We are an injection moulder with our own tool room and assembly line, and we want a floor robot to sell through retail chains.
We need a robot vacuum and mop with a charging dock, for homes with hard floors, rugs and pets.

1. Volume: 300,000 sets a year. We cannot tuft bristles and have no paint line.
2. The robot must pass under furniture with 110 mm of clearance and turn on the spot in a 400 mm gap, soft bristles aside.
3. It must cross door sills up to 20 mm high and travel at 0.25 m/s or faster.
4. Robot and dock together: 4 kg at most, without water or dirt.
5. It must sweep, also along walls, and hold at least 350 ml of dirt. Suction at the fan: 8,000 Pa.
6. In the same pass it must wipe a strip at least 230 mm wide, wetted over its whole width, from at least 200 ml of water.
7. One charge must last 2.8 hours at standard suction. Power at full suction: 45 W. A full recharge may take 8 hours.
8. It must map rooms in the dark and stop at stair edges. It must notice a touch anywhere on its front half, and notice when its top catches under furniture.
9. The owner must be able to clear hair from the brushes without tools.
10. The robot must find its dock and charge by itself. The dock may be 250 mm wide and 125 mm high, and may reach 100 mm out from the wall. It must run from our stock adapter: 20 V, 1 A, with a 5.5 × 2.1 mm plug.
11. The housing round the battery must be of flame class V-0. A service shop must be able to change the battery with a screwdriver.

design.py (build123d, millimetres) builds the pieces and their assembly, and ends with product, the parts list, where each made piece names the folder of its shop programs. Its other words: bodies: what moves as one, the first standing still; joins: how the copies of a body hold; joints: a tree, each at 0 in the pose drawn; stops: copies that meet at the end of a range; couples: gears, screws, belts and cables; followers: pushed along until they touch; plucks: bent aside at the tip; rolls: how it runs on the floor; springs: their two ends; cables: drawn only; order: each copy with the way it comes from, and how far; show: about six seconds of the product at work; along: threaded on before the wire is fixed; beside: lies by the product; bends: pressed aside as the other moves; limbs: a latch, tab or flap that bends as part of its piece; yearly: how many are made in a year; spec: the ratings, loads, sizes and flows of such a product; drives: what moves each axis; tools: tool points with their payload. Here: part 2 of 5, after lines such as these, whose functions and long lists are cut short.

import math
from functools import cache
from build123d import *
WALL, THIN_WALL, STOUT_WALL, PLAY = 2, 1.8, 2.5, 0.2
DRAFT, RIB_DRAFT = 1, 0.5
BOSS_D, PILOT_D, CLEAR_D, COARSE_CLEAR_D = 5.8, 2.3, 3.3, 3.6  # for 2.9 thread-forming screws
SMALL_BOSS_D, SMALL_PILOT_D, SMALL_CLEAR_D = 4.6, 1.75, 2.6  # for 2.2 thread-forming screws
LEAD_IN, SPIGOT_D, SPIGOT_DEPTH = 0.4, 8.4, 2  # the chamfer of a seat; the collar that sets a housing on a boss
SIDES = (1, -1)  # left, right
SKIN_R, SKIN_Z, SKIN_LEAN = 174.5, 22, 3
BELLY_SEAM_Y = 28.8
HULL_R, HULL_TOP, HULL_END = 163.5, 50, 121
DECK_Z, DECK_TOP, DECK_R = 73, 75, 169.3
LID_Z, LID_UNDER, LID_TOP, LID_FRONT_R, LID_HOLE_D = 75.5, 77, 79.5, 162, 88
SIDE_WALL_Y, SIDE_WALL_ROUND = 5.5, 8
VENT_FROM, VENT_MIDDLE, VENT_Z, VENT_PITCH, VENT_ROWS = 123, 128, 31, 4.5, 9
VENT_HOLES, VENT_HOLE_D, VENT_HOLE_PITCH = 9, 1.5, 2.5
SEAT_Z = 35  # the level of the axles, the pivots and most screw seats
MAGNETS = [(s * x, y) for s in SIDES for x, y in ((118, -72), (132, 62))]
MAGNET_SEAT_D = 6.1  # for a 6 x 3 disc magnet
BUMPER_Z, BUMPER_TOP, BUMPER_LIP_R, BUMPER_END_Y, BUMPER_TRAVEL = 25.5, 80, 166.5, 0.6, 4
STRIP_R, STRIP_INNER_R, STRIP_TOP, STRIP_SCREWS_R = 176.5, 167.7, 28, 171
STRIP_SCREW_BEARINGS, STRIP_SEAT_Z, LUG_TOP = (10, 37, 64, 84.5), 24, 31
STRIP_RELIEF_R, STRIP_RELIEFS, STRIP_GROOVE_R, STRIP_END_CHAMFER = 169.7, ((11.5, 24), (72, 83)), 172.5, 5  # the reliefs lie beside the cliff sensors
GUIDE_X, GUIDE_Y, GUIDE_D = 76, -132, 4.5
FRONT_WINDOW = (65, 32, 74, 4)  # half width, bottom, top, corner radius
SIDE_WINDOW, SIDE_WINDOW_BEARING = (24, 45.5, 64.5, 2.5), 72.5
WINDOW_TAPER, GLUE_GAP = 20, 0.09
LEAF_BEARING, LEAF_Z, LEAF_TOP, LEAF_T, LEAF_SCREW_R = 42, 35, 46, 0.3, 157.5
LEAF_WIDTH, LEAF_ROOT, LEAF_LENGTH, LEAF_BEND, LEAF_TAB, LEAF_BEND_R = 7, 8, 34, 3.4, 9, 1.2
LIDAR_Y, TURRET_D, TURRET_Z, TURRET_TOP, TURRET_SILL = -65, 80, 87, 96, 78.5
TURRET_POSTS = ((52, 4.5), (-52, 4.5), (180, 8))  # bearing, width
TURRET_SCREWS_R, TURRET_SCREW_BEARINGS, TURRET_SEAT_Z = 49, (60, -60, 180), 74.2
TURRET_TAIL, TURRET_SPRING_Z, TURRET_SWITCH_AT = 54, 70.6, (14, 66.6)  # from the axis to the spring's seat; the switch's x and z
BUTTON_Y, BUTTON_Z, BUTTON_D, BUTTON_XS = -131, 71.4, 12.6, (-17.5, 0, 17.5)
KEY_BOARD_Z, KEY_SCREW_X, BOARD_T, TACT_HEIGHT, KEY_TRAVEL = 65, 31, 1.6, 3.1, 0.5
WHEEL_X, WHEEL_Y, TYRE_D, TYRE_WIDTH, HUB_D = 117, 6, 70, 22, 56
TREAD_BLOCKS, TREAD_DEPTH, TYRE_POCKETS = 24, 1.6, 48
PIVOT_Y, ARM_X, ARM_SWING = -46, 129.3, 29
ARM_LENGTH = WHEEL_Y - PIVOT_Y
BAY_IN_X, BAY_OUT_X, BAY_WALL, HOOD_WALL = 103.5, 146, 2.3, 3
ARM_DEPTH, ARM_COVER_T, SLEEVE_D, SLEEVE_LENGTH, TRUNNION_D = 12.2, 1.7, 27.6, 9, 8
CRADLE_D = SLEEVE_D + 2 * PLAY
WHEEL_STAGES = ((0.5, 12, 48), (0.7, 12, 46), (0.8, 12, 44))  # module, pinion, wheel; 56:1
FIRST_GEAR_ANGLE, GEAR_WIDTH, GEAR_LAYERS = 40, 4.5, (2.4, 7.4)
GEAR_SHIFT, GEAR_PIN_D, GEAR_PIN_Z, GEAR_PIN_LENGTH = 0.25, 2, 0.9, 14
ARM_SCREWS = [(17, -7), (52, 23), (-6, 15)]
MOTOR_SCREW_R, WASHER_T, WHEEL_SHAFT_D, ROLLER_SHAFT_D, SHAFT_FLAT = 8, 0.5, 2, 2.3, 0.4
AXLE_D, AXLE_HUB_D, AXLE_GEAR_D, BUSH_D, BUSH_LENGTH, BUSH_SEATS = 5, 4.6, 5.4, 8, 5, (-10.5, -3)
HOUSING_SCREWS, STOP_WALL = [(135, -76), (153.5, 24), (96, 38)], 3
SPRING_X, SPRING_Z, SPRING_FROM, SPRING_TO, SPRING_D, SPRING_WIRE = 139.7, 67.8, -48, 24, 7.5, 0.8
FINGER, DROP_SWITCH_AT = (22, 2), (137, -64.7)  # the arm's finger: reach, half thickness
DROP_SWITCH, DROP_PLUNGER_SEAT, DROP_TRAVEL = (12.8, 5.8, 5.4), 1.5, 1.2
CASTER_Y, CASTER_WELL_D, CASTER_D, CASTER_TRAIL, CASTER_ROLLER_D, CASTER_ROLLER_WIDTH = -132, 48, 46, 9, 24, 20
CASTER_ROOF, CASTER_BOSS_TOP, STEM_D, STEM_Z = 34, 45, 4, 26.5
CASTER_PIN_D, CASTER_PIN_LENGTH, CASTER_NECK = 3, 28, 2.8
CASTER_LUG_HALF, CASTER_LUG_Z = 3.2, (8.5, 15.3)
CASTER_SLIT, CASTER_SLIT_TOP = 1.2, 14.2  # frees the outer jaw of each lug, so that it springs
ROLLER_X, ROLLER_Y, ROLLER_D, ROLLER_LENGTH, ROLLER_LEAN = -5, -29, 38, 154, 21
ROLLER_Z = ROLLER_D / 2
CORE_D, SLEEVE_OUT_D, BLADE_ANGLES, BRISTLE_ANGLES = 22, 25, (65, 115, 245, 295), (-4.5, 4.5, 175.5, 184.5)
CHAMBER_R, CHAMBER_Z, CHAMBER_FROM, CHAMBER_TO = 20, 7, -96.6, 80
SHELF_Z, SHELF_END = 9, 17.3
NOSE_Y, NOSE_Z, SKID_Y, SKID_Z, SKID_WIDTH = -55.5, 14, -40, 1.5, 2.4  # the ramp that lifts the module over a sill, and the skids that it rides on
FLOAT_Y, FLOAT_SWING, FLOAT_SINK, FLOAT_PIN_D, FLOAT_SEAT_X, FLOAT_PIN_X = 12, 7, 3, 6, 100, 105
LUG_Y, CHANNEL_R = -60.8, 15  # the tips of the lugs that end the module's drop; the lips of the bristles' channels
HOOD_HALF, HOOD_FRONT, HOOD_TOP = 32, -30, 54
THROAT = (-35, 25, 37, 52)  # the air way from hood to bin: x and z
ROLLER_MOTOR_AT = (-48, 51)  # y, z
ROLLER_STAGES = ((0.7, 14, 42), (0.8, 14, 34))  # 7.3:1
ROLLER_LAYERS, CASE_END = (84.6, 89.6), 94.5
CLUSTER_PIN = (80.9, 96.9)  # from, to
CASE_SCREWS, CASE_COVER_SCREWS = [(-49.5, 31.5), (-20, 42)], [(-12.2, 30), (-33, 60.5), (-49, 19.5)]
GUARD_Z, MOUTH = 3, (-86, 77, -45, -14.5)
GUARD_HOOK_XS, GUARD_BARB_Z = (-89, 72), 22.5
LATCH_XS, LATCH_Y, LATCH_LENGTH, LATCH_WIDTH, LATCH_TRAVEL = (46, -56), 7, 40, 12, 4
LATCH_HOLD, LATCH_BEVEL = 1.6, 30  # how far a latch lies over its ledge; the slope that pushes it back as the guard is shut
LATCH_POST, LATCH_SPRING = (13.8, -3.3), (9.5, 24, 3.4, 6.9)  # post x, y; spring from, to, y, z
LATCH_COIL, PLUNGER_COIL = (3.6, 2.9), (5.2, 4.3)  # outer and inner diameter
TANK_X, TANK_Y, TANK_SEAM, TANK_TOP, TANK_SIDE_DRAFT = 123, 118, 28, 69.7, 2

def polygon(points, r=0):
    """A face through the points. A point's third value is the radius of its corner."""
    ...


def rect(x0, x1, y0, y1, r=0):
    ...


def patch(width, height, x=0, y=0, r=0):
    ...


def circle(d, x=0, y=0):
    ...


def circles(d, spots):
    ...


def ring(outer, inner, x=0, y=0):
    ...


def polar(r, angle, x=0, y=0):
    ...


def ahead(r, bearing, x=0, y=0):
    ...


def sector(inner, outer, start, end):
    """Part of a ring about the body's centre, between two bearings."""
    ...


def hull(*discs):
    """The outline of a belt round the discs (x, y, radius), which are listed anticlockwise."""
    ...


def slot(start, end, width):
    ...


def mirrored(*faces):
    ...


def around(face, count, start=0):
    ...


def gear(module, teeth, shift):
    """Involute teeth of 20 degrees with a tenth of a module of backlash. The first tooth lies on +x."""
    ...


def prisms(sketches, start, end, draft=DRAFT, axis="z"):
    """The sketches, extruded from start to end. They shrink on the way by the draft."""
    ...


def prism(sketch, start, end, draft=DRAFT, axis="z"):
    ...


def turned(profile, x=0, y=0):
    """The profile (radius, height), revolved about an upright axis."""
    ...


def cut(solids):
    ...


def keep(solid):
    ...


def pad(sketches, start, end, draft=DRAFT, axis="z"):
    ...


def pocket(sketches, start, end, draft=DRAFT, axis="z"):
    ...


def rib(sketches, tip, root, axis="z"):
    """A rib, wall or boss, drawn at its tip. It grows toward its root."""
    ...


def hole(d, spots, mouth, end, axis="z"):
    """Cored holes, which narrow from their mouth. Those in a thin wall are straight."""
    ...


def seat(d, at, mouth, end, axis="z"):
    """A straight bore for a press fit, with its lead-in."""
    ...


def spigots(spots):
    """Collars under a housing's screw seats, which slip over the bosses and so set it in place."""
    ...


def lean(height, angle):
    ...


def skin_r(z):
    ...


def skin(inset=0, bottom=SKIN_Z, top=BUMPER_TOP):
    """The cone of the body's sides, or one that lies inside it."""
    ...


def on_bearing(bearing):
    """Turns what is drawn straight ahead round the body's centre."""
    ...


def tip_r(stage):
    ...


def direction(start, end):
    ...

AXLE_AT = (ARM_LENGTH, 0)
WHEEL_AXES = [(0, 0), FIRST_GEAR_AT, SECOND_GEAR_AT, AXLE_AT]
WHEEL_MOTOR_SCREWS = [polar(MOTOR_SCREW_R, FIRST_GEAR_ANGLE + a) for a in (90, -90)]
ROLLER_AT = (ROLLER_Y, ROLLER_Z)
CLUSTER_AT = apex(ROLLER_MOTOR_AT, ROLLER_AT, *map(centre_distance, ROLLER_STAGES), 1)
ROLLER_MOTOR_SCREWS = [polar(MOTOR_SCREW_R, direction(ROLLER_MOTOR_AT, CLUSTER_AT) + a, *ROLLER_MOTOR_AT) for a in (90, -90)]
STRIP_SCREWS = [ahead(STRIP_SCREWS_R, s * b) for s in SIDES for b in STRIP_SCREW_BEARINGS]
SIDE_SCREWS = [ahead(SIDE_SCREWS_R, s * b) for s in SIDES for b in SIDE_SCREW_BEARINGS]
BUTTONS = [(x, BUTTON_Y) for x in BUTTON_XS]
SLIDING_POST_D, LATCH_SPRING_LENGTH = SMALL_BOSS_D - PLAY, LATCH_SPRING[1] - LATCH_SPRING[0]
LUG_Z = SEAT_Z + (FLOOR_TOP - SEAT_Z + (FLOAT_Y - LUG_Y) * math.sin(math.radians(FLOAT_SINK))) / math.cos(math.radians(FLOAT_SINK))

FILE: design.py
@cache
def make_lid():
    """One glossy plate that lifts off. Magnets hold it, and its front half lies inside the bumper's lip."""
    def plate(radius, inset, top):
        return turned([(0, LID_Z), (radius - inset, LID_Z), (radius - inset - 0.2, top, 0.6 if inset else 2.5), (0, top)])

    def outline(inset, top):
        return plate(LID_FRONT_R, inset, top) + (plate(skin_r(LID_Z), inset, top) & prism(rect(-190, 190, SIDE_WALL_Y + inset, 190), LID_Z, LID_TOP, 3))

    with BuildPart() as lid:
        add(outline(0, LID_TOP))
        cut(outline(THIN_WALL, LID_UNDER))
        pad(circle(LID_HOLE_D + 2.8, 0, LIDAR_Y), LID_UNDER, DECK_TOP, 0)
        pad([sector(149, 150.2, -75, 75), sector(149, 150.2, 122, 238)], LID_UNDER, DECK_TOP, 0)
        pad([ring(8.4, MAGNET_SEAT_D, *p) for p in MAGNETS], LID_UNDER, LID_UNDER - 3, 0)
        pocket(circle(LID_HOLE_D, 0, LIDAR_Y), LID_TOP, DECK_TOP, DRAFT)
        pocket(slot(BUTTONS[0], BUTTONS[-1], BUTTON_D + 5), LID_TOP, LID_TOP - 0.4, 20)
        hole(BUTTON_D + 0.8, BUTTONS, LID_UNDER, LID_TOP)
    return lid.part


def tank_room(grow):
    """All that lies between the tank's two flanks."""
    return prism(rect(-TANK_X - grow, TANK_X + grow, 60, 220), SKIN_Z, DECK_TOP, TANK_SIDE_DRAFT)


def vent_cutters():
    """The slats' grooves and their holes, drawn straight ahead."""
    cutters = []
    for row in range(VENT_ROWS):
        z = VENT_Z + row * VENT_PITCH
        floor = 3 - skin_r(z)
        cutters.append(prism(polygon([(-13.5, floor), (10, floor), (17.5, floor - 2.4), (17.5, -180), (-13.5, -180)]), z - 1.4, z + 1.4, 0))
        cutters += prisms([circle(VENT_HOLE_D, -11.6 + k * VENT_HOLE_PITCH, z) for k in range(VENT_HOLES)], floor - 1, floor + 4, 0, "y")
    return cutters


def side_wall_body(inset):
    solid = skin(inset, SKIN_Z, DECK_TOP) & prism(rect(100, 200, SIDE_WALL_Y + inset, 200), SKIN_Z, DECK_TOP, RIB_DRAFT)
    corner = [e for e in solid.edges() if e.center().X > HULL_R and e.center().Y < SIDE_WALL_Y + 4 and e.bounding_box().size.Z > 40]
    return solid.fillet(SIDE_WALL_ROUND - inset, corner)


def side_wall_ends():
    """The rooms of the tank and the chassis, which end a side wall."""
    return [tank_room(0.4), prism(circle(2 * HULL_R + 2), SKIN_Z, DECK_TOP, RIB_DRAFT)]


@cache
def make_left_side_wall():
    with BuildPart() as wall:
        add(side_wall_body(0) - side_wall_body(WALL))
        add(skin(1, SKIN_Z, DECK_TOP) & prism(sector(150, 180, VENT_FROM - 0.8, 140), DECK_Z, SKIN_Z, RIB_DRAFT) - skin(4.4))
        cut(side_wall_ends())
        cut(prism(sector(150, 185, VENT_FROM, 141), DECK_TOP, SKIN_Z, RIB_DRAFT) - Pos(-1.5, 1.5) * skin(0.5))  # the vent panel steps in
        for x, y in SIDE_SCREWS[:2]:
            web = slot((x, y), ahead(skin_r(DECK_Z) - 2, direction((0, 0), (x, y)) + 90), SMALL_BOSS_D - 2)
            pad([circle(SMALL_BOSS_D + 0.2, x, y), web], DECK_Z, DECK_Z - 7)
        hole(SMALL_PILOT_D, SIDE_SCREWS[:2], DECK_Z, DECK_Z - 5.6)
        cut([on_bearing(VENT_MIDDLE) * cutter for cutter in vent_cutters()])
    return wall.part


def make_right_side_wall():
    return mirror(make_left_side_wall(), Plane.YZ)


# Bumper

def window_plug(size, grow=0):
    """A window's outline, drawn straight ahead. It narrows inward: by the taper at its ends, by twice the draft above and below."""
    half, bottom, top, r = size
    ends = math.sqrt(skin_r((bottom + top) / 2) ** 2 - half ** 2)

    def section(reach):
        wide, high = half + grow + lean(reach - ends, WINDOW_TAPER), grow + lean(reach - ends, 2 * DRAFT)
        return (Plane.XZ.offset(reach) * rect(-wide, wide, bottom - high, top + high, r + grow)).outer_wire()

    return Solid.make_loft([section(ends - 6), section(STRIP_R)], ruled=True)


def window_openings():
    side = window_plug(SIDE_WINDOW)
    return [window_plug(FRONT_WINDOW), *(on_bearing(s * SIDE_WINDOW_BEARING) * side for s in SIDES)]


def front_half():
    return prism(rect(-200, 200, -200, BUMPER_END_Y), SKIN_Z, BUMPER_TOP + 1, 2)


@cache
def make_bumper():
    lip = BUMPER_TOP - 1.5
    with BuildPart() as bumper:
        add(turned([(skin_r(BUMPER_Z) - STOUT_WALL, BUMPER_Z), (skin_r(BUMPER_Z), BUMPER_Z), (skin_r(BUMPER_TOP), BUMPER_TOP, 1.5), (BUMPER_LIP_R, BUMPER_TOP, 0.8),
                    (BUMPER_LIP_R - 0.05, lip), (skin_r(lip) - STOUT_WALL, lip - 1)]))
        keep(front_half())
        pad(circles(SMALL_BOSS_D + 0.4, STRIP_SCREWS), LUG_TOP, BUMPER_Z)
        hole(SMALL_PILOT_D, STRIP_SCREWS, BUMPER_Z, LUG_TOP)
        cut(window_openings())
    return bumper.part


def window(size):
    with BuildPart() as pane:
        add(window_plug(size, -GLUE_GAP))
        keep(skin() - skin(STOUT_WALL))
    return pane.part


def make_front_window():
    return window(FRONT_WINDOW)


def make_side_window():
    return window(SIDE_WINDOW)


@cache
def make_bumper_strip():
    """Its tabs slide between the chassis' floor and the bottom cover, and two slots set the bumper's travel."""
    lip_r = skin_r(BUMPER_Z) + 0.1
    with BuildPart() as strip:
        add(turned([(STRIP_INNER_R, SKIN_Z), (STRIP_R, SKIN_Z), (STRIP_R - 0.1, STRIP_TOP - 1.2), (lip_r + 0.8, STRIP_TOP), (lip_r + 0.05, STRIP_TOP),
                    (lip_r, BUMPER_Z), (STRIP_INNER_R + 0.1, BUMPER_Z)]))
        keep(front_half())
        pocket(mirrored(*(sector(HULL_R, STRIP_RELIEF_R, *bearings) for bearings in STRIP_RELIEFS)), STRIP_TOP, SKIN_Z)
        pocket(sector(STRIP_GROOVE_R - 0.4, STRIP_GROOVE_R + 0.4, -89, 89), SKIN_Z, SKIN_Z + 0.4, 20)
        end_y = BUMPER_END_Y + 1
        pocket(mirrored(polygon([(STRIP_R + 0.5, end_y - STRIP_END_CHAMFER - 2), (STRIP_R + 0.5, end_y), (lip_r + 0.6, end_y)])), STRIP_TOP, SKIN_Z, RIB_DRAFT)
        tabs = [rect(GUIDE_X - 6, GUIDE_X + 6, -160, GUIDE_Y + 6, 2) & circle(2 * STRIP_INNER_R + 1), rect(153, STRIP_INNER_R + 0.5, -9.5, -1, 1)]
        pad(mirrored(*tabs), SKIN_Z, STRIP_SEAT_Z, 0)
        pocket(mirrored(slot((GUIDE_X, GUIDE_Y - BUMPER_TRAVEL + 0.1), (GUIDE_X, GUIDE_Y - 0.1), GUIDE_D + PLAY)), SKIN_Z, STRIP_SEAT_Z, 0)
        hole(4.6, STRIP_SCREWS, SKIN_Z, STRIP_SEAT_Z)
        hole(SMALL_CLEAR_D, STRIP_SCREWS, STRIP_SEAT_Z, BUMPER_Z)
    return strip.part


def bent_strip(start, heading, moves, t):
    """The edge of a strip t thick, which lies to the left of its path. A move is a length, or an (angle, inside radius)."""
    at, lower, upper = start, [], []
    for move in moves:
        if isinstance(move, tuple):
            angle, radius = move
            way = math.copysign(1, angle)
            reach = radius + (t if angle > 0 else 0)
            centre = polar(reach, heading + way * 90, *at)
            turns = [heading - way * 90 + angle * k / 2 for k in range(3)]
            lower.append(Edge.make_three_point_arc(*(polar(reach, a, *centre) for a in turns)))
            upper.append(Edge.make_three_point_arc(*(polar(reach - way * t, a, *centre) for a in turns)))
            at, heading = polar(reach, turns[2], *centre), heading + angle
        else:
            end = polar(move, heading, *at)
            lower.append(Edge.make_line(at, end))
            upper.append(Edge.make_line(polar(t, heading + 90, *at), polar(t, heading + 90, *end)))
            at = end
    return Face(Wire([*lower, *upper, Edge.make_line(lower[0] @ 0, upper[0] @ 0), Edge.make_line(lower[-1] @ 1, upper[-1] @ 1)]))


def make_bumper_spring():
    """Two leaves and a screw tab, drawn with the root's inner face on y = 0 and the tab's underside on z = 0."""
    bottom, bend = LEAF_Z - LEAF_TOP, (-LEAF_BEND, LEAF_BEND_R)
    with BuildPart() as spring:
        pad(mirrored(bent_strip((0, -LEAF_T), 0, [LEAF_ROOT, bend, LEAF_LENGTH], LEAF_T)), bottom, bottom + LEAF_WIDTH, 0)
        neck = -LEAF_BEND_R - bottom - LEAF_WIDTH
        pad(bent_strip((0, bottom + LEAF_WIDTH), 90, [neck, (-90, LEAF_BEND_R), LEAF_TAB - 1], LEAF_T), -LEAF_TAB / 2, LEAF_TAB / 2, 0, "x")
        hole(SMALL_CLEAR_D, [(0, HULL_R - LEAF_SCREW_R)], 0, LEAF_T)
    return spring.part


# Turret, buttons and tool

@cache
def make_turret_cap():
    """A cap on three posts. It hangs under the deck on three washers and slides back against a spring: a knock on it trips a switch."""
    r, top = TURRET_D / 2, DECK_Z - PLAY
    flange, trough = top - WALL, LATCH_COIL[0] / 2 + 0.15
    lugs, switch_x = [ahead(TURRET_SCREWS_R, b) for b in TURRET_SCREW_BEARINGS], TURRET_SWITCH_AT[0]
    tail_end = TURRET_TAIL + LATCH_SPRING_LENGTH + 2
    outside = turned([(0, flange), (r + lean(TURRET_Z - flange, 2), flange), (r - lean(TURRET_TOP - TURRET_Z, 2), TURRET_TOP, 2.5), (0, TURRET_TOP)])
    with BuildPart() as cap:
        add(outside & prism(circle(2 * TURRET_D), TURRET_Z, TURRET_TOP, 0))
        cut(turned([(0, TURRET_Z), (r - WALL, TURRET_Z), (r - WALL - 0.3, TURRET_TOP - WALL, 0.8), (0, TURRET_TOP - WALL)]))
        add([on_bearing(b) * (prism(rect(-w / 2, w / 2, -r - 3, 3.4 - r), TURRET_TOP - 1, flange, RIB_DRAFT) & outside) for b, w in TURRET_POSTS])
        add(turned([(r + 0.35, flange), (r + 4, flange), (r + 4, top), (r + 2.1, top), (r + 1.9, TURRET_SILL, 0.6), (r + 0.2, TURRET_SILL)]))
        pad([on_bearing(b) * rect(1 - w / 2, w / 2 - 1, -r - 1, 1 - r) for b, w in TURRET_POSTS], flange, flange + 3, 0)
        # Lugs, the spring's trough and the paddle for the switch
        pad([on_bearing(b) * rect(-4, 4, -TURRET_SCREWS_R - 4, -r - 2, 1.5) for b in TURRET_SCREW_BEARINGS], flange, top, 0)
        pad([rect(-trough - 1.6, trough + 1.6, TURRET_SCREWS_R, tail_end + 1.6), polygon([(0, r + 2), (switch_x + 3, r - 0.5), (switch_x + 3, TURRET_TAIL), (0, TURRET_TAIL)])], flange, top, 0)
        pad(rect(-trough - 1.6, trough + 1.6, TURRET_TAIL - 1.6, tail_end + 1.6), flange, TURRET_SPRING_Z - trough - 1.4)
        pad(rect(switch_x - 3, switch_x + 3, TURRET_TAIL - 1.8, TURRET_TAIL + 0.03), flange, TURRET_SWITCH_AT[1] - 1.5, RIB_DRAFT)
        rib(circles(SMALL_BOSS_D, lugs), flange - 4.5, flange)
        pad(circles(SLIDING_POST_D, lugs), top, TURRET_SEAT_Z, 0)
        pocket(rect(-trough, trough, TURRET_TAIL, tail_end), top, TURRET_SPRING_Z - trough, RIB_DRAFT)
        hole(SMALL_PILOT_D, lugs, TURRET_SEAT_Z, flange - 3.3)
    return cap.part


def make_button():
    r, stem = BUTTON_D / 2, KEY_BOARD_Z + BOARD_T + TACT_HEIGHT
    with BuildPart() as button:
        add(turned([(0, stem), (1.4, stem), (1.5, LID_TOP - 1.6), (r - 1.4, LID_TOP - 1.6), (r - 1.25, BUTTON_Z), (r + 1.2, BUTTON_Z), (r + 1.2, BUTTON_Z + 1.2),
                    (r, BUTTON_Z + 1.2), (r - 0.1, LID_TOP, 0.7), (0, LID_TOP)]))
    return button.part


def make_cleaning_tool():
    """A flat handle with a comb at one end and a hook for hair at the other."""
    with BuildPart() as tool:
        pad(patch(72, 16, r=3), 0, 3, 0)
        pocket([rect(-37, -27, y - 0.6, y + 0.6) for y in (-4.8, -2.4, 0, 2.4, 4.8)] + [slot((18, 2), (31, 9), 4)], 0, 3, 0)
        pocket(patch(36, 11, -5, r=2), 3, 1.8, 0)
    return tool.part


# Wheel modules

def arm_outline(grow):
    """The rooms of the motor's pinion and the three gear wheels."""
    radii = [SLEEVE_D / 2 - 1.2, *(tip_r(stage) + 0.7 for stage in WHEEL_STAGES)]
    discs = [circle(2 * (r + grow), *at) for r, at in zip(radii, WHEEL_AXES)]
    return discs[0] + discs[1:]


def arm_plate():
    ears = [circle(SMALL_BOSS_D + 0.8, *p) for p in ARM_SCREWS]
    return arm_outline(THIN_WALL) + [*ears, rect(8, 38, -9.2, 0), polygon([(42, 10), (46, 23.5), (53, 23.5), (56, 10)]), polygon([(-9, 8), (-7, 16), (3, 18), (3, 8)])]


@cache
def make_left_wheel_arm():
    """The gear case, which is the swing arm too. It pivots about its motor."""
    reach, half = FINGER
    eye_x, eye_y = SPRING_FROM - PIVOT_Y, SPRING_Z - SEAT_Z
    stop = tip_r(WHEEL_STAGES[2]) + 3.5
    with BuildPart() as arm:
        pad(arm_plate(), ARM_DEPTH, 0)
        pad([rect(ARM_LENGTH + 6, ARM_LENGTH + 10.5, 16.5, stop), rect(-reach, -13, -half, half)], ARM_DEPTH, ARM_DEPTH - 8, RIB_DRAFT)  # the stops of the swing
        horn = polygon([(-11, 7), (eye_x - 6.5, eye_y + 1.9, 2), (eye_x + 3.5, eye_y + 1.9, 1.5), (eye_x + 3.5, eye_y - 1.9, 1.5), (eye_x - 0.3, eye_y - 1.9),
                        (eye_x - 0.3, eye_y - 4.5), (5, 20), (-2, 12)])
        pad(horn, ARM_DEPTH, ARM_DEPTH - 3.6, RIB_DRAFT)
        pocket(arm_outline(0), ARM_DEPTH, WALL)
        pad(circles(SMALL_BOSS_D, ARM_SCREWS), ARM_DEPTH, WALL, -RIB_DRAFT)
        pad(ring(SLEEVE_D, 24.5), 0, -SLEEVE_LENGTH, RIB_DRAFT)
        rib(circle(BUSH_D + 3.4, *AXLE_AT), BUSH_SEATS[0], 0)
        pad(ring(39.6, 36.8, *AXLE_AT), 0, -3)  # keeps hair off the axle
        pad(circles(5, WHEEL_AXES[1:3]), WALL, GEAR_LAYERS[0] - 0.1, 0)
        seat(BUSH_D - 0.08, AXLE_AT, BUSH_SEATS[0], BUSH_SEATS[0] + BUSH_LENGTH)
        seat(BUSH_D - 0.08, AXLE_AT, BUSH_SEATS[1] + BUSH_LENGTH, BUSH_SEATS[1])
        hole(AXLE_D + 1, [AXLE_AT], BUSH_SEATS[0] + BUSH_LENGTH, BUSH_SEATS[1])
        hole(GEAR_PIN_D - 0.02, WHEEL_AXES[1:3], GEAR_LAYERS[0], GEAR_PIN_Z)
        hole(6.5, [(0, 0)], 0, WALL)
        hole(2.8, WHEEL_MOTOR_SCREWS, 0, WALL)
        hole(1.6, [(eye_x + 1, eye_y)], ARM_DEPTH - 3.6, ARM_DEPTH)
        hole(SMALL_PILOT_D, ARM_SCREWS, ARM_DEPTH, WALL)
    return arm.part


def make_right_wheel_arm():
    return mirror(make_left_wheel_arm(), Plane.XZ)


@cache
def make_left_arm_cover():
    top, shoulder = ARM_DEPTH + ARM_COVER_T, BAY_OUT_X - ARM_X - PLAY
    with BuildPart() as cover:
        pad(arm_plate(), ARM_DEPTH, top, 0)
        pad(circle(TRUNNION_D + 3), top, shoulder, 0)
        pad(circle(TRUNNION_D), shoulder, shoulder + BAY_WALL + PLAY, 0)
        pad(circle(14, *AXLE_AT), top, top + 1.2, 20)
        pad(circles(5, WHEEL_AXES[1:3]), top, GEAR_PIN_Z + GEAR_PIN_LENGTH + 1.1, 5)
        hole(TRUNNION_D - 3, [(0, 0)], ARM_DEPTH, shoulder + 0.5)
        hole(GEAR_PIN_D + 0.05, WHEEL_AXES[1:3], ARM_DEPTH, GEAR_PIN_Z + GEAR_PIN_LENGTH + 0.2)
        hole(SMALL_CLEAR_D, ARM_SCREWS, ARM_DEPTH, top)
    return cover.part


def make_right_arm_cover():
    return mirror(make_left_arm_cover(), Plane.XZ)


def mudguard(radius):
    return circle(2 * radius, WHEEL_Y, SEAT_Z) & rect(-60, 60, SEAT_Z, 90)


def arm_bay(grow):
    x, front = BAY_OUT_X + grow, PIVOT_Y - FINGER[0] - 1.5 - grow
    return polygon([(ARM_X - 0.4 - grow, front), (142 + grow * 0.4, front), (x, front + 10), (x, BELLY_SEAM_Y + grow), (ARM_X - 0.4 - grow, BELLY_SEAM_Y + grow)])


STOP_ROOF_Z = SEAT_Z + tip_r(WHEEL_STAGES[2]) + 3.5
STOP_BAR_Z = SEAT_Z + FINGER[0] * math.sin(math.radians(ARM_SWING)) + FINGER[1] * math.cos(math.radians(ARM_SWING))
DROP_SWITCH_Z = STOP_BAR_Z + STOP_WALL

@cache
def make_left_wheel_housing():
    """The mudguard, the upper halves of the pivots, the stops of the swing and the spring's anchor. The drop switch stands on the front stop."""
    inner_x, edge_x, guard_r = BAY_IN_X - WALL, ARM_X - 0.4, TYRE_D / 2 + 1.2
    hood = circle(CRADLE_D + 2 * HOOD_WALL, PIVOT_Y, SEAT_Z) & rect(-80, 0, SEAT_Z, 90)
    roof_y, bar_y = WHEEL_Y + 5, PIVOT_Y - 17
    switch_x, switch_y = DROP_SWITCH_AT
    with BuildPart() as housing:
        add(prism(mudguard(guard_r + 1.5), 100, 130, 0, "x") & prism(rect(inner_x, edge_x, -60, 60), SEAT_Z, DECK_Z, RIB_DRAFT))
        add(prism(hood, 100, 130, 0, "x") & prism(rect(WHEEL_X - 2, edge_x, -80, 0), SEAT_Z, DECK_Z, RIB_DRAFT))
        pad(arm_bay(BAY_WALL) - rect(120, ARM_X, PIVOT_Y, 60), SEAT_Z, STOP_BAR_Z + STOP_WALL, RIB_DRAFT)
        pad(rect(edge_x - 1.5, BAY_OUT_X + BAY_WALL, roof_y, BELLY_SEAM_Y + BAY_WALL), SEAT_Z, STOP_ROOF_Z + STOP_WALL, RIB_DRAFT)
        (a, b), (c, d), (e, f) = HOUSING_SCREWS
        lugs = [polygon([(a - 3.5, b - 3.6, 2), (a + 3.5, b - 3.6, 2), (a + 6, b + 5.5), (a - 6, b + 5.5)]), rect(BAY_OUT_X + 1, c + 4, d - 4, d + 4, 2), rect(e - 4, inner_x + 1, f - 4, f + 4, 2)]
        pad([*lugs, *circles(SPIGOT_D + PLAY, HOUSING_SCREWS[::2])], SEAT_Z, SEAT_Z + STOP_WALL, 0)
        spigots(HOUSING_SCREWS[::2])
        pad(rect(FLOAT_SEAT_X + PLAY, inner_x + 1, FLOAT_Y - 5.5, FLOAT_Y + 5.5), SEAT_Z, SEAT_Z + 6, RIB_DRAFT)
        pocket(arm_bay(0) & rect(0, 200, -90, roof_y), SEAT_Z, STOP_BAR_Z, RIB_DRAFT)
        pocket((arm_bay(-0.2) & rect(0, 200, bar_y, roof_y + 0.4)) + patch(3.6, 3.6, switch_x, switch_y + 0.5), STOP_BAR_Z, STOP_BAR_Z + STOP_WALL, 0)
        pad([patch(1.3, 2.8, switch_x + s * (DROP_SWITCH[0] / 2 + 0.8), switch_y) for s in SIDES], DROP_SWITCH_Z, DROP_SWITCH_Z + 3, 0)
        pocket(arm_bay(0) & rect(0, 200, roof_y - 3, 60), SEAT_Z, STOP_ROOF_Z, RIB_DRAFT)
        cut(prism(mudguard(guard_r), 100, 130, 0, "x") & prism(rect(BAY_IN_X + 0.3, 135, -60, 60), SEAT_Z, DECK_Z, RIB_DRAFT))
        cut([prism(circle(CRADLE_D, PIVOT_Y, SEAT_Z), BAY_IN_X + 1, ARM_X + 0.5, 0, "x"),
             prism(circle(TRUNNION_D + PLAY, PIVOT_Y, SEAT_Z), BAY_OUT_X - 1, BAY_OUT_X + 3, 0, "x"),
             prism(circle(FLOAT_PIN_D + PLAY, FLOAT_Y, SEAT_Z), FLOAT_SEAT_X - 1, BAY_IN_X + 1, 0, "x")])
        rib(rect(SPRING_X - 1.3, SPRING_X + 1.3, SPRING_TO + 0.07, BELLY_SEAM_Y + WALL - 0.2), SPRING_Z + 4, STOP_ROOF_Z + 1)
        pocket(patch(5, 1.4, SPRING_X, SPRING_TO + 3), SPRING_Z + 4, SPRING_Z - SPRING_WIRE / 2)  # the notch for the spring's hook
        hole(CLEAR_D, HOUSING_SCREWS, SEAT_Z, SEAT_Z + STOP_WALL)
    return housing.part


def make_right_wheel_housing():
    return mirror(make_left_wheel_housing(), Plane.YZ)


def shaft_flat(shaft_d):
    """What is milled off a motor's shaft."""
    return rect(shaft_d / 2 - SHAFT_FLAT, shaft_d, -shaft_d, shaft_d)


def pinion(stage, shaft_d, length):
    with BuildPart() as part:
        pad(gear(*stage[:2], GEAR_SHIFT), 0, length, 0)
        pocket(circle(shaft_d - 0.06) - shaft_flat(shaft_d), 0, length, 0)
        pocket(circle(shaft_d + 0.5) - shaft_flat(shaft_d).translate((0.28, 0)), 0, 0.5, 30)  # the lead-in
    return part.part


def gear_wheel(stage, hub_d):
    """Adds a toothed wheel from z = 0 up, cored from below."""
    pad(gear(stage[0], stage[2], -GEAR_SHIFT), 0, GEAR_WIDTH, 0)
    pocket(ring(2 * tip_r(stage) - 7.5 * stage[0] - 1, hub_d), 0, GEAR_WIDTH - 2.2, 0)


def cluster(wheel_stage, pinion_stage, pin_d):
    length = GEAR_WIDTH + GEAR_LAYERS[1] - GEAR_LAYERS[0]
    with BuildPart() as part:
        gear_wheel(wheel_stage, pin_d + 4.4)
        pad(gear(*pinion_stage[:2], GEAR_SHIFT), GEAR_WIDTH, length, 0)
        hole(pin_d + 0.25, [(0, 0)], length, 0)
    return part.part


def make_wheel_pinion():
    return pinion(WHEEL_STAGES[0], WHEEL_SHAFT_D, GEAR_WIDTH)


def make_first_gear():
    return cluster(*WHEEL_STAGES[:2], GEAR_PIN_D)


def make_second_gear():
    return cluster(*WHEEL_STAGES[1:], GEAR_PIN_D)


def make_axle_gear():
    with BuildPart() as part:
        gear_wheel(WHEEL_STAGES[2], 9.6)
        pad(circle(9.6), GEAR_WIDTH, GEAR_WIDTH + 2.5, 0)
        seat(AXLE_GEAR_D - 0.08, (0, 0), GEAR_WIDTH + 2.5, 0)
    return part.part


AXLE_STEPS = (-20.7, -10.7, GEAR_LAYERS[0] - 0.3, GEAR_LAYERS[0] + GEAR_WIDTH + 2.5)  # tip, hub's shoulder, gear's shoulder, head
AXLE_PROFILE = [(0, AXLE_STEPS[0]), (AXLE_HUB_D / 2 - 0.4, AXLE_STEPS[0]), (AXLE_HUB_D / 2, AXLE_STEPS[0] + 0.6), (AXLE_HUB_D / 2, AXLE_STEPS[1]),
                (AXLE_D / 2, AXLE_STEPS[1] + 0.4), (AXLE_D / 2, AXLE_STEPS[2]), (AXLE_GEAR_D / 2, AXLE_STEPS[2] + 0.4), (AXLE_GEAR_D / 2, AXLE_STEPS[3]),
                (4, AXLE_STEPS[3]), (4, AXLE_STEPS[3] + 1.6), (3.6, AXLE_STEPS[3] + 2), (0, AXLE_STEPS[3] + 2)]


def revolved(*profiles):
    with BuildPart() as part:
        add([turned(profile) for profile in profiles])
    return part.part


def make_wheel_axle():
    """Knurled where the gear and the hub sit."""
    return revolved(AXLE_PROFILE)


def tube(outer, inner, bottom, top):
    return [(inner / 2, bottom), (outer / 2, bottom), (outer / 2, top), (inner / 2, top)]


BUSH_BORE = AXLE_D + 0.08


def make_axle_bush():
    """Its chamfers end in a land, which the punches need."""
    r, edge, land = BUSH_D / 2, 0.35, 0.15
    end = [(BUSH_BORE / 2, 0), (r - land - edge, 0), (r - land, edge), (r, edge)]
    return revolved(end + [(radius, BUSH_LENGTH - z) for radius, z in end[::-1]])


def hub_rim():
    """The rim's outer line, with the ridge that keys the tyre."""
    r, half = HUB_D / 2, TYRE_WIDTH / 2
    return [(r - 0.2, -half), (r, -1.5), (r + 1, -1.5), (r + 1, 1.5), (r, 1.5), (r - 0.2, half)]


@cache
def make_wheel_hub():
    r, half = HUB_D / 2, TYRE_WIDTH / 2
    web, boss_end = 2 - half, ARM_X + AXLE_STEPS[1] - WHEEL_X
    with BuildPart() as hub:
        add(turned([(0, web), (r - 2.1, web), (r - 2, -half), *hub_rim(), (r - 1.7, half), (r - 2.1, web + WALL), (4.9, web + WALL), (4.7, boss_end), (0, boss_end)]))
        rib(around(rect(4, r - 1.5, -0.6, 0.6), 6), web + 7, web + 1)
        seat(AXLE_HUB_D - 0.04, (0, 0), boss_end, web)
    return hub.part


@cache
def make_tyre():
    r, half = TYRE_D / 2, TYRE_WIDTH / 2
    groove = polygon([(r - TREAD_DEPTH, -1.3), (r + 1, -1.9), (r + 1, 1.9), (r - TREAD_DEPTH, 1.3)])
    with BuildPart() as tyre:
        add(turned([*hub_rim(), (r - 0.8, half), (r, half - 0.8), (r, 0.8 - half), (r - 0.8, -half)]))
        for way in SIDES:
            pocket(around(groove, TREAD_BLOCKS, 90 / TREAD_BLOCKS * way), way * half, 0, 0)
            pocket(around(patch(2.2, 2.2, r - 4.2), TYRE_POCKETS), way * half, way * (half - 5), 2)
    return tyre.part


def make_arm_spring():
    return revolved(tube(SPRING_D, SPRING_D - 2 * SPRING_WIRE, 0, SPRING_TO - SPRING_FROM))


# Caster

def caster_pin_seat():
    """A slot that is open below, with a neck that the pin snaps through."""
    y, z, neck = -CASTER_TRAIL, CASTER_ROLLER_D / 2, CASTER_NECK / 2
    mouth = polygon([(y - neck - 0.9, z - 6), (y + neck + 0.9, z - 6), (y + neck, z - 1.6), (y + neck, z), (y - neck, z), (y - neck, z - 1.6)])
    return prism(mouth + circle(CASTER_PIN_D, y, z), -CASTER_PIN_LENGTH / 2 - PLAY, CASTER_PIN_LENGTH / 2 + PLAY, 0, "x")


@cache
def make_caster_fork():
    r, top, half = CASTER_D / 2, CASTER_ROLLER_D + 3, CASTER_ROLLER_WIDTH / 2 + 0.4
    rear = CASTER_ROLLER_D / 2 - CASTER_TRAIL + 1
    jaw, end = -CASTER_TRAIL - CASTER_LUG_HALF, CASTER_PIN_LENGTH / 2 + 2 * PLAY
    slit = rect(half - 1, end, jaw - CASTER_SLIT, jaw) + rect(end - CASTER_SLIT, end, jaw, -CASTER_TRAIL)

    def bowl(inset):
        return turned([(0, 7 + inset), (r - 0.4 - inset, 7 + inset, 16 - inset), (r - inset, top), (0, top)])

    with BuildPart() as fork:
        add(bowl(0) - bowl(THIN_WALL))
        add(prism(rect(-half - 1.5, half + 1.5, -r - 2, rear + 1.5), top, 5, -RIB_DRAFT) & bowl(0))
        rib(mirrored(rect(half - 1, CASTER_PIN_LENGTH / 2 + 1.6, jaw, -CASTER_TRAIL + CASTER_LUG_HALF)), *CASTER_LUG_Z)
        add(prism(rect(-end, end, jaw - 2 * CASTER_SLIT, jaw + 1), *CASTER_LUG_Z, 0) & bowl(1))  # roofs the slits
        rib(circle(STEM_D + 4.4), CASTER_ROOF - 1, top - 1)
        pocket(rect(-half - 0.15, half + 0.15, -r - 2, rear), 5, top - THIN_WALL, RIB_DRAFT)
        hole(STEM_D - 0.03, [(0, 0)], CASTER_ROOF - 1, STEM_Z - 0.2)
        cut(caster_pin_seat())
        pocket(mirrored(slit), CASTER_LUG_Z[0], CASTER_SLIT_TOP, RIB_DRAFT)
    return fork.part


def make_caster_roller():
    """A barrel, cored from both ends. It turns on its pin, and the two pull out of the fork together for cleaning."""
    r, half = CASTER_ROLLER_D / 2, CASTER_ROLLER_WIDTH / 2
    bore = (CASTER_PIN_D + PLAY) / 2
    half_section = [(bore, 0), (bore, half / 2), (bore + 0.05, half), (3.4, half), (3.6, 1), (r - 3.6, 1), (r - 3.4, half), (r - 1.8, half), (r - 0.5, half / 2, 28)]
    return revolved([*half_section, (r + 0.02, 0, 4), *((p[0], -p[1], *p[2:]) for p in half_section[:0:-1])])


STEM_GROOVE = (3.2, CASTER_BOSS_TOP + 0.3, CASTER_BOSS_TOP + 0.95)  # for an E-clip DIN 6799 3.2
STEM_PROFILE = [(0, STEM_Z), (STEM_D / 2 - 0.3, STEM_Z), (STEM_D / 2, STEM_Z + 0.5), (STEM_D / 2, CASTER_ROOF - 1), (3.2, CASTER_ROOF - 1), (3.2, CASTER_ROOF),
                (STEM_D / 2, CASTER_ROOF), (STEM_D / 2, CASTER_BOSS_TOP + 2.2), (STEM_D / 2 - 0.3, CASTER_BOSS_TOP + 2.7), (0, CASTER_BOSS_TOP + 2.7)]


def make_caster_stem():
    with BuildPart() as stem:
        add(turned(STEM_PROFILE))
        pocket(ring(STEM_D + 1, STEM_GROOVE[0]), *STEM_GROOVE[1:], 0)
    return stem.part


# Roller module

GUARD_FRONT = ROLLER_Y - CHAMBER_R - THIN_WALL - 1


def chamber(grow, bottom=CHAMBER_Z):
    """The section of the roller's chamber, whose legs spread for the draft."""
    r = CHAMBER_R + grow
    left, right = polar(r, 180 - DRAFT, *ROLLER_AT), polar(r, DRAFT, *ROLLER_AT)
    spread = lean(left[1] - bottom, DRAFT)
    feet = (right[0] + spread, bottom), (left[0] - spread, bottom)
    return Face(Wire([Edge.make_three_point_arc(left, polar(r, 90, *ROLLER_AT), right), *Wire.make_polygon([right, *feet, left], close=False).edges()]))


def throat(grow):
    x0, x1, z0, z1 = THROAT
    return rect(x0 - grow, x1 + grow, z0 - grow, z1 + grow, 4 + grow)


def hood(grow):
    front, rear, top = HOOD_FRONT - grow, ROLLER_Y + CHAMBER_R + grow, HOOD_TOP + grow
    section = polygon([(front - 1, ROLLER_Z), (rear + 1, ROLLER_Z), (rear + 1, top), (front + 12, top, 6), (front - 1, top - 8)])
    return prism(section, -60, 60, 0, "x") & prism(rect(ROLLER_X - HOOD_HALF - grow, ROLLER_X + HOOD_HALF + grow, front, rear), ROLLER_Z, 60, RIB_DRAFT)


def case_pilots():
    return prisms(circles(PILOT_D, CASE_SCREWS), CHAMBER_TO + 1, CHAMBER_TO - 9, RIB_DRAFT, "x")


def throat_hole():
    wall = ROLLER_Y + CHAMBER_R
    return prism(throat(0), wall + THIN_WALL + 4, wall - 1, RIB_DRAFT, "y")


def latch_posts(side):
    return [(LATCH_XS[side < 0] + s * LATCH_POST[0], LATCH_Y + LATCH_POST[1]) for s in SIDES]


def nose_room():
    """What the housing leaves free for the guard's ramp."""
    return polygon([(NOSE_Y, CHAMBER_Z), (NOSE_Y, NOSE_Z), (GUARD_FRONT + 3.5, NOSE_Z), (SKID_Y - 1.5, CHAMBER_Z)])


@cache
def make_roller_housing():
    front, rear = ROLLER_Y - CHAMBER_R - THIN_WALL, ROLLER_Y + CHAMBER_R + THIN_WALL
    ends = prism(rect(CHAMBER_FROM, 100, -70, 40), CHAMBER_Z, 70, RIB_DRAFT) & prism(rect(-100, CHAMBER_TO, -80, 50), 0, 70, 0)
    cheek = polygon([(ROLLER_Y, SHELF_Z), (SHELF_END, SHELF_Z), (SHELF_END - 0.5, SEAT_Z + 5, 5), (ROLLER_Y, SEAT_Z + 5)])
    with BuildPart() as housing:
        add([prism(chamber(THIN_WALL), -100, 100, 0, "x"), hood(THIN_WALL)])
        pad(polygon([(rear - 1, SHELF_Z), (SHELF_END, SHELF_Z), (SHELF_END, SHELF_Z + WALL - 0.2), (rear - 1, SHELF_Z + WALL + 0.05)]), -100, 100, 0, "x")
        add(prism(cheek, -100, -90, 0, "x") & prism(rect(-110, CHAMBER_FROM + 2.3, -70, 40), CHAMBER_Z, 70, RIB_DRAFT))
        for y, z in CASE_SCREWS:
            lug = circle(BOSS_D, y, z) + polygon([(y - BOSS_D / 2, z), (y + BOSS_D / 2, z), (y + BOSS_D / 2 + 0.1, z - 6), (y - BOSS_D / 2 - 0.1, z - 6)])
            add(prism(lug, 60, 100, 0, "x") & prism(rect(CHAMBER_TO - 10.5, 110, -70, 40), CHAMBER_Z, 70, RIB_DRAFT))
        keep(ends)
        pad(circle(FLOAT_PIN_D + 3, FLOAT_Y, SEAT_Z), CHAMBER_FROM + 1, -FLOAT_SEAT_X, RIB_DRAFT, "x")
        pad(circle(FLOAT_PIN_D, FLOAT_Y, SEAT_Z), -FLOAT_SEAT_X, -FLOAT_PIN_X, RIB_DRAFT, "x")
        pad([rect(x - 7, x + 7, LUG_Y, front + 5) for x in (-60, 20)], LUG_Z, LUG_Z + 2.5, 0)  # the module hangs on these when the floor falls away
        pad([rect(x - 4.5, x + 4.5, GUARD_FRONT + 0.1, front + 1) for x in GUARD_HOOK_XS], GUARD_BARB_Z - WALL, GUARD_BARB_Z, 0)
        pocket(nose_room(), -100, 100, 0, "x")
        pad(throat(1.7), rear - 1, rear + 4, RIB_DRAFT, "y")
        for s, x in zip(SIDES, LATCH_XS):
            end, y = x - s * LATCH_SPRING[1], LATCH_Y + LATCH_SPRING[2]
            rib(rect(end - s * 1.4, end + s * 9.5, y - 3.2, y + 3.2) - rect(end, end + s * 10, y - 2.1, y + 2.1), GUARD_Z + 2.2, SHELF_Z)  # guides the latch's spring
        cut([prism(chamber(0, 0), -100, 100, 0, "x") & prism(rect(CHAMBER_FROM + THIN_WALL, 110, -70, 40), CHAMBER_Z, 70, RIB_DRAFT), hood(0)])
        cut(throat_hole())
        # Short teeth beside the combs. They dip into the bristles and clear the blades
        rib([rect(x - 0.5, x + 0.5, ROLLER_Y + CHAMBER_R - 1.35, ROLLER_Y + CHAMBER_R + 0.25) for x in [ROLLER_X + s * 3.3 * k for s in SIDES for k in range(10, 24)]],
            ROLLER_Z + 1.5, ROLLER_Z + 7.5)
        pocket([slot((x - s * 0.1, y), (x - s * (LATCH_TRAVEL - 0.1), y), SMALL_BOSS_D + 0.1) for s in SIDES for x, y in latch_posts(s)], SHELF_Z, SHELF_Z + WALL, 0)
        hole(3, [(FLOAT_Y, SEAT_Z)], -FLOAT_PIN_X, CHAMBER_FROM + 0.5, "x")
        cut(case_pilots())
    return housing.part


def case_outline(grow):
    return hull((*ROLLER_AT, tip_r(ROLLER_STAGES[1]) + 0.8 + grow), (-28, 43, 12.5 + grow), (*ROLLER_MOTOR_AT, 11.3 + grow), (*CASE_SCREWS[0], 3.4 + grow))


def case_plate():
    return case_outline(THIN_WALL) + circles(SMALL_BOSS_D + 0.8, CASE_COVER_SCREWS)


@cache
def make_roller_gear_case():
    """It closes the chamber's left end, and carries the motor and the drive's bearing. Its sole continues the guard, ramp and all."""
    floor, sole = CHAMBER_TO + WALL, GUARD_Z - 1
    runner = [(NOSE_Y, NOSE_Z), (NOSE_Y, NOSE_Z - 0.6), (SKID_Y - 2, sole), (SHELF_END - 4, sole), (SHELF_END, GUARD_Z + WALL), (SHELF_END, SHELF_Z)]
    with BuildPart() as case:
        pad(case_plate(), CHAMBER_TO, CASE_END, DRAFT, "x")
        pad(polygon(runner + [(SHELF_END - WALL, SHELF_Z), (SHELF_END - WALL, GUARD_Z + 3), (SHELF_END - 4.7, sole + 2.3), (SKID_Y - 1.2, sole + 2.3), (NOSE_Y + 2.8, NOSE_Z)]),
            CHAMBER_TO, CASE_END, RIB_DRAFT, "x")
        pad([chamber(THIN_WALL, NOSE_Z - 1), polygon(runner + [(ROLLER_Y + CHAMBER_R, SHELF_Z), (ROLLER_Y + CHAMBER_R, NOSE_Z)])], CHAMBER_TO, floor, 0, "x")
        pad(chamber(-0.06, NOSE_Z + 1) - chamber(-1.6, 0), CHAMBER_TO, CHAMBER_TO - 2.5, 5, "x")  # the pilot in the chamber
        pad(circle(24.4, *ROLLER_AT), CHAMBER_TO, CHAMBER_TO - 3, 2 * DRAFT, "x")
        pocket(case_outline(0), CASE_END, floor, DRAFT, "x")
        pad([circle(24.6, *ROLLER_AT), circle(7, *CLUSTER_AT)], floor, ROLLER_LAYERS[0] - 0.3, 2 * DRAFT, "x")
        pocket(circle(21.5, *ROLLER_AT), ROLLER_LAYERS[0], CHAMBER_TO + 1.2, 3 * DRAFT, "x")
        hole(21 - 0.08, [ROLLER_AT], CHAMBER_TO + 1.2, CHAMBER_TO - 1.8, "x")  # ball bearing 6801
        pocket(circle(18.4, *ROLLER_AT), CHAMBER_TO, CHAMBER_TO - 3, 3 * DRAFT, "x")
        hole(10.2, [ROLLER_MOTOR_AT], CHAMBER_TO, floor, "x")
        hole(2.8, ROLLER_MOTOR_SCREWS, CHAMBER_TO, floor, "x")
        hole(CLEAR_D, CASE_SCREWS, CHAMBER_TO, floor, "x")
        seat(3 - 0.04, CLUSTER_AT, ROLLER_LAYERS[0] - 0.3, CLUSTER_PIN[0], "x")
        hole(SMALL_PILOT_D, CASE_COVER_SCREWS, CASE_END, floor + 2, "x")
    return case.part


@cache
def make_roller_gear_cover():
    outside, shoulder = CASE_END + WALL, FLOAT_SEAT_X
    with BuildPart() as cover:
        pad(case_plate() + hull((ROLLER_Y + 5, 32, 12), (FLOAT_Y, SEAT_Z, 5.3)), CASE_END, outside, 0, "x")
        pad(circle(FLOAT_PIN_D + 3, FLOAT_Y, SEAT_Z), outside, shoulder, RIB_DRAFT, "x")
        pad(circle(FLOAT_PIN_D, FLOAT_Y, SEAT_Z), shoulder, FLOAT_PIN_X, RIB_DRAFT, "x")
        pad([rect(ROLLER_Y + 2, FLOAT_Y - 2.5, z - 0.7, z + 0.7) for z in (SEAT_Z - 1.2, SEAT_Z + 2.6)], outside, shoulder - 0.5, RIB_DRAFT, "x")  # stiffen the pivot's tongue
        pad(circle(5.4, *ROLLER_AT), CASE_END, ROLLER_LAYERS[0] + GEAR_WIDTH + 0.3, DRAFT, "x")  # the drive gear's thrust post
        hole(3, [(FLOAT_Y, SEAT_Z)], CASE_END, FLOAT_PIN_X - 1.5, "x")
        hole(2.6, [ROLLER_AT], outside, ROLLER_LAYERS[1] + 1.6, "x")
        pad(circle(6, *CLUSTER_AT), outside, CLUSTER_PIN[1] + 1.4, 5, "x")
        hole(3.05, [CLUSTER_AT], CASE_END, CLUSTER_PIN[1] + 0.2, "x")
        hole(SMALL_CLEAR_D, CASE_COVER_SCREWS, CASE_END, outside, "x")
    return cover.part


def make_roller_pinion():
    return pinion(ROLLER_STAGES[0], ROLLER_SHAFT_D, GEAR_WIDTH + 2)


def make_roller_cluster_gear():
    return cluster(*ROLLER_STAGES, 3)


DRIVE_SQUARE, DRIVE_HUB_END = 6, 11.8


def make_roller_drive_gear():
    """Its hub runs in the ball bearing and has the socket for the roller's square."""
    with BuildPart() as part:
        gear_wheel(ROLLER_STAGES[1], 10)
        pad(circle(14.6), GEAR_WIDTH, GEAR_WIDTH + 1.4, 0)
        pad(circle(12.03), GEAR_WIDTH + 1.4, DRIVE_HUB_END - LEAD_IN, 0)  # ball bearing 6801
        pad(circle(12.03), DRIVE_HUB_END - LEAD_IN, DRIVE_HUB_END, 45)
        pocket(patch(DRIVE_SQUARE + 0.35, DRIVE_SQUARE + 0.35), DRIVE_HUB_END, 2.5, RIB_DRAFT)
        pocket(patch(DRIVE_SQUARE + 0.95, DRIVE_SQUARE + 0.95), DRIVE_HUB_END, DRIVE_HUB_END - LEAD_IN, 45)
    return part.part


def core_bores():
    return [prism(circle(CORE_D - 3.4), s * ROLLER_LENGTH / 2, s * 1, RIB_DRAFT) for s in SIDES]


def make_roller_core():
    with BuildPart() as core:
        pad(circle(CORE_D), -ROLLER_LENGTH / 2, ROLLER_LENGTH / 2, 0)
        cut(core_bores())
    return core.part


def v_row(section):
    """The section, swept from the roller's middle to both ends along a helix."""
    twist = math.degrees(lean(ROLLER_LENGTH / 2, ROLLER_LEAN) / (ROLLER_D / 2))
    half = Solid.extrude_linear_with_rotation(section, (0, 0, 0), (0, 0, ROLLER_LENGTH / 2), twist)
    return [half, half.mirror(Plane.XY)]


@cache
def make_roller_blades():
    """A rubber sleeve with four V-shaped blades and two channels for the bristles, moulded on the core."""
    lips = [polygon([(CORE_D / 2 + 0.5, s * 1.72), (CHANNEL_R, s * 2), (CHANNEL_R, s * 3.2), (CORE_D / 2 + 0.5, s * 3.6)]) for s in SIDES]
    blade = polygon([(CORE_D / 2 + 0.5, -1.2), (ROLLER_D / 2 - 0.6, -0.6), (ROLLER_D / 2 - 0.6, 0.6), (CORE_D / 2 + 0.5, 1.2)])
    with BuildPart() as blades:
        pad(ring(SLEEVE_OUT_D, CORE_D), -ROLLER_LENGTH / 2, ROLLER_LENGTH / 2, 0)
        for angle in BLADE_ANGLES:
            add(v_row(Rot(0, 0, angle) * blade))
        for lip in (*around(lips[0], 2), *around(lips[1], 2)):
            add(v_row(lip))
    return blades.part


@cache
def make_bristle_row():
    """Two of them stand side by side in each channel."""
    with BuildPart() as row:
        add(v_row(rect(SLEEVE_OUT_D / 2, ROLLER_D / 2, -0.75, 0.75)))
    return row.part


def roller_plug():
    """Adds the flange and the spigot that is welded into the core, whose end is z = 0."""
    r = CORE_D / 2 - 1.72
    add(turned([(0, 0.8), (r - 1.7, 0.8), (r - 1.5, -5), (r - 0.1, -5), (r, 0), (14, 0), (14, 2.6, 0.8), (0, 2.6)]))


def make_roller_drive_plug():
    with BuildPart() as plug:
        roller_plug()
        pad(patch(DRIVE_SQUARE + 0.15, DRIVE_SQUARE + 0.15, r=0.6), 2.6, 9.1, RIB_DRAFT)
        hole(3, [(0, 0)], 0.8, 7.6)
    return plug.part


def roller_pin():
    return Pos(0, 0, -3.6) * make_dowel(3, 10)


def make_roller_idle_plug():
    """It is moulded round the pin that the end cap's bearing sits on."""
    pin = roller_pin()
    with BuildPart() as plug:
        roller_plug()
        rib(circle(6.4), -5, 0.8)
        pad(circle(5.2), 2.6, 3.3, 0)
        cut(pin)
    return plug.part


CAP_X = ROLLER_X - ROLLER_LENGTH / 2 - 3.6


def make_roller_end_cap():
    """It carries the idle end's bearing, and its outline keeps it from turning in the chamber."""
    sole, rear = GUARD_Z + WALL, ROLLER_Y + CHAMBER_R - PLAY
    over_guard = polygon([(NOSE_Y + 2.9, NOSE_Z), (SKID_Y - 2.3, sole), (rear, sole), (rear, HOOD_TOP), (NOSE_Y, HOOD_TOP)])
    with BuildPart() as cap:
        pad(chamber(-PLAY, sole) & over_guard, CAP_X - 3, CAP_X - 4.6, 0, "x")
        pad([circle(10.4, *ROLLER_AT), ring(32, 29.2, *ROLLER_AT) & chamber(0, sole + 0.1)], CAP_X - 3, CAP_X, 0, "x")
        seat(7 - 0.05, ROLLER_AT, CAP_X, CAP_X - 3, "x")  # ball bearing 683
        hole(5, [ROLLER_AT], CAP_X - 3, CAP_X - 3.6, "x")
    return cap.part


def make_comb():
    """Its teeth hang down from z = 0 and strip hair from the bristles."""
    half = HOOD_HALF - 1
    with BuildPart() as comb:
        pad([rect(-half, half, 0, 4), *(polygon([(x - 0.5, -3), (x + 0.5, -3), (x + 0.8, 0.5), (x - 0.8, 0.5)]) for x in (3.3 * k for k in range(-9, 10)))], 0, 1.4, 0, "y")
    return comb.part


def latch_window(side, grow=0):
    x, half = LATCH_XS[side < 0], LATCH_LENGTH / 2
    return rect(x - side * (half + LATCH_TRAVEL + 0.3), x + side * (half - LATCH_HOLD + grow), LATCH_Y - LATCH_WIDTH / 2 - 0.3, LATCH_Y + LATCH_WIDTH / 2 + 0.3, 2)


def guard_windows():
    """The room under each hook's barb."""
    return prisms([rect(x - 3.9, x + 3.9, GUARD_FRONT - 0.25, GUARD_FRONT + 1.4) for x in GUARD_HOOK_XS], GUARD_Z, GUARD_BARB_Z + 0.05, RIB_DRAFT)


@cache
def make_roller_guard():
    """Its ramp lifts the module over a sill. The module's weight presses the bristles 1.5 into the floor, until the two skids bear."""
    front, rear, top = GUARD_FRONT, ROLLER_Y + CHAMBER_R + THIN_WALL, GUARD_Z + WALL
    right, left, barb = CHAMBER_FROM, CHAMBER_TO - 0.3, GUARD_BARB_Z + 0.05
    ramp = [(NOSE_Y + 2.6, NOSE_Z), (NOSE_Y, NOSE_Z), (NOSE_Y, NOSE_Z - 0.6), (SKID_Y - 3.5, GUARD_Z)]
    hook = polygon([(front - 1.6, NOSE_Z - 1), (front + 0.85, NOSE_Z - 1), (front + 0.85, barb + 0.4), (front - 0.2, barb + 2.6), (front - 1.3, barb + 2.6)])
    with BuildPart() as guard:
        pad(polygon([*ramp, (SHELF_END - 3, GUARD_Z), (SHELF_END, GUARD_Z + 0.8), (SHELF_END, top), (SKID_Y - 2.6, top)]), right, left, 0, "x")
        pad(rect(right, left, rear - THIN_WALL, rear), top, CHAMBER_Z, 0)
        add(prism(polygon([(NOSE_Y + 2.6, NOSE_Z - 0.1), (front + 3.3, NOSE_Z - 0.1), (SKID_Y - 1.7, CHAMBER_Z), (rear, CHAMBER_Z), (rear, top), (SKID_Y - 3, top - 0.5)]), right - 1, right + 3, 0, "x")
            & prism(rect(right, right + THIN_WALL, -60, 0), GUARD_Z, NOSE_Z, RIB_DRAFT))
        pad([rect(x - 6, x + 6, rear - THIN_WALL - 1.3, rear - THIN_WALL + 0.1) for x in (-60, 50)], top, CHAMBER_Z + 2.5, 2)  # these take a push from ahead
        rib([rect(right + 0.1, right + 1.5, rear + 0.35, SHELF_END - 0.1), rect(left - 1.5, left - 0.1, rear + 0.35, SHELF_END - 0.1)], SHELF_Z, top)
        # This keeps the end cap in, and its two webs bear on the housing's end wall
        rib([rect(CAP_X - 6.2, CAP_X - 4.8, ROLLER_Y - 10, ROLLER_Y + 10),
             *(rect(right + THIN_WALL + PLAY, CAP_X - 5.5, ROLLER_Y + s * 8 - 0.7, ROLLER_Y + s * 8 + 0.7) for s in SIDES)], top + 7, top - 1)
        add([prism(hook, x - 4, x + 4, 0, "x") & prism(patch(7, 8, x, front), NOSE_Z - 1, barb + 3, RIB_DRAFT) for x in GUARD_HOOK_XS])
        rib(rect(right + 0.1, left - 0.1, front + 1.2, front + 2.6), NOSE_Z - 0.1, NOSE_Z - 3.7)  # seals the chamber under the housing's front wall
        cut(guard_windows())
        skid = polygon([(SKID_Y - 5, GUARD_Z + 1.3), (SKID_Y - 1.5, SKID_Z), (MOUTH[3], SKID_Z), (rear + 8, GUARD_Z), (rear + 8, GUARD_Z + 1.3)])
        add([prism(skid, x, x + SKID_WIDTH, 0, "x") for x in (MOUTH[0] - SKID_WIDTH - 4, left - SKID_WIDTH)])
        pocket(rect(*MOUTH, r=2), GUARD_Z, CHAMBER_Z + 1, -DRAFT)
        for side, x in zip(SIDES, LATCH_XS):
            pad(patch(7, LATCH_WIDTH + 4, x + side * (LATCH_LENGTH / 2 - 1), LATCH_Y), top, top + 1.3, 0)  # the ledge that the latch holds
            rib([patch(4, 1.2, x + side * LATCH_LENGTH / 2, LATCH_Y + s * LATCH_WIDTH / 4) for s in SIDES], SHELF_Z - PLAY, top)  # these carry its bevel on
            pocket(latch_window(side, LATCH_HOLD + 0.3), GUARD_Z, top - 0.3, 0)
            pocket(latch_window(side), top - 0.3, top + PLAY, 0)
            pocket(latch_window(side), top + PLAY, SHELF_Z, -LATCH_BEVEL)
            pocket(rect(x - side * (LATCH_SPRING[0] + LATCH_TRAVEL + 0.3), x + side * (LATCH_SPRING[0] + 0.3), LATCH_Y, SHELF_END + 1), GUARD_Z, top, 0)
        pocket([patch(10, 6.5, x, LATCH_Y - 2) for x in (-82.5, ROLLER_X, 72.5)], GUARD_Z, GUARD_Z + 0.6, 0)
    return guard.part


def make_guard_lip():
    with BuildPart() as lip:
        pad(rect(MOUTH[0] + 2, MOUTH[1] - 2, 0, 4), 0, 1, 0)
    return lip.part


def make_guard_latch():
    cup, top = LATCH_SPRING[0], GUARD_Z + 1.6
    posts = [(s * LATCH_POST[0], LATCH_POST[1]) for s in SIDES]
    with BuildPart() as latch:
        pad(patch(LATCH_LENGTH, LATCH_WIDTH, r=2), GUARD_Z, top, 0)
        pad(rect(-cup, cup, -3, 10, 2), GUARD_Z, SHELF_Z - PLAY)
        rib(circles(SLIDING_POST_D, posts), SHELF_Z + WALL + PLAY, top)
        pocket(rect(1.6 - cup, cup - 1.6, -1.4, 8.4, 1), GUARD_Z, SHELF_Z - 1.7, 8)
        hole(SMALL_PILOT_D, posts, SHELF_Z + WALL + PLAY, top - 0.3)
    return latch.part


def make_latch_spring():
    return revolved(tube(*LATCH_COIL, 0, LATCH_SPRING_LENGTH))
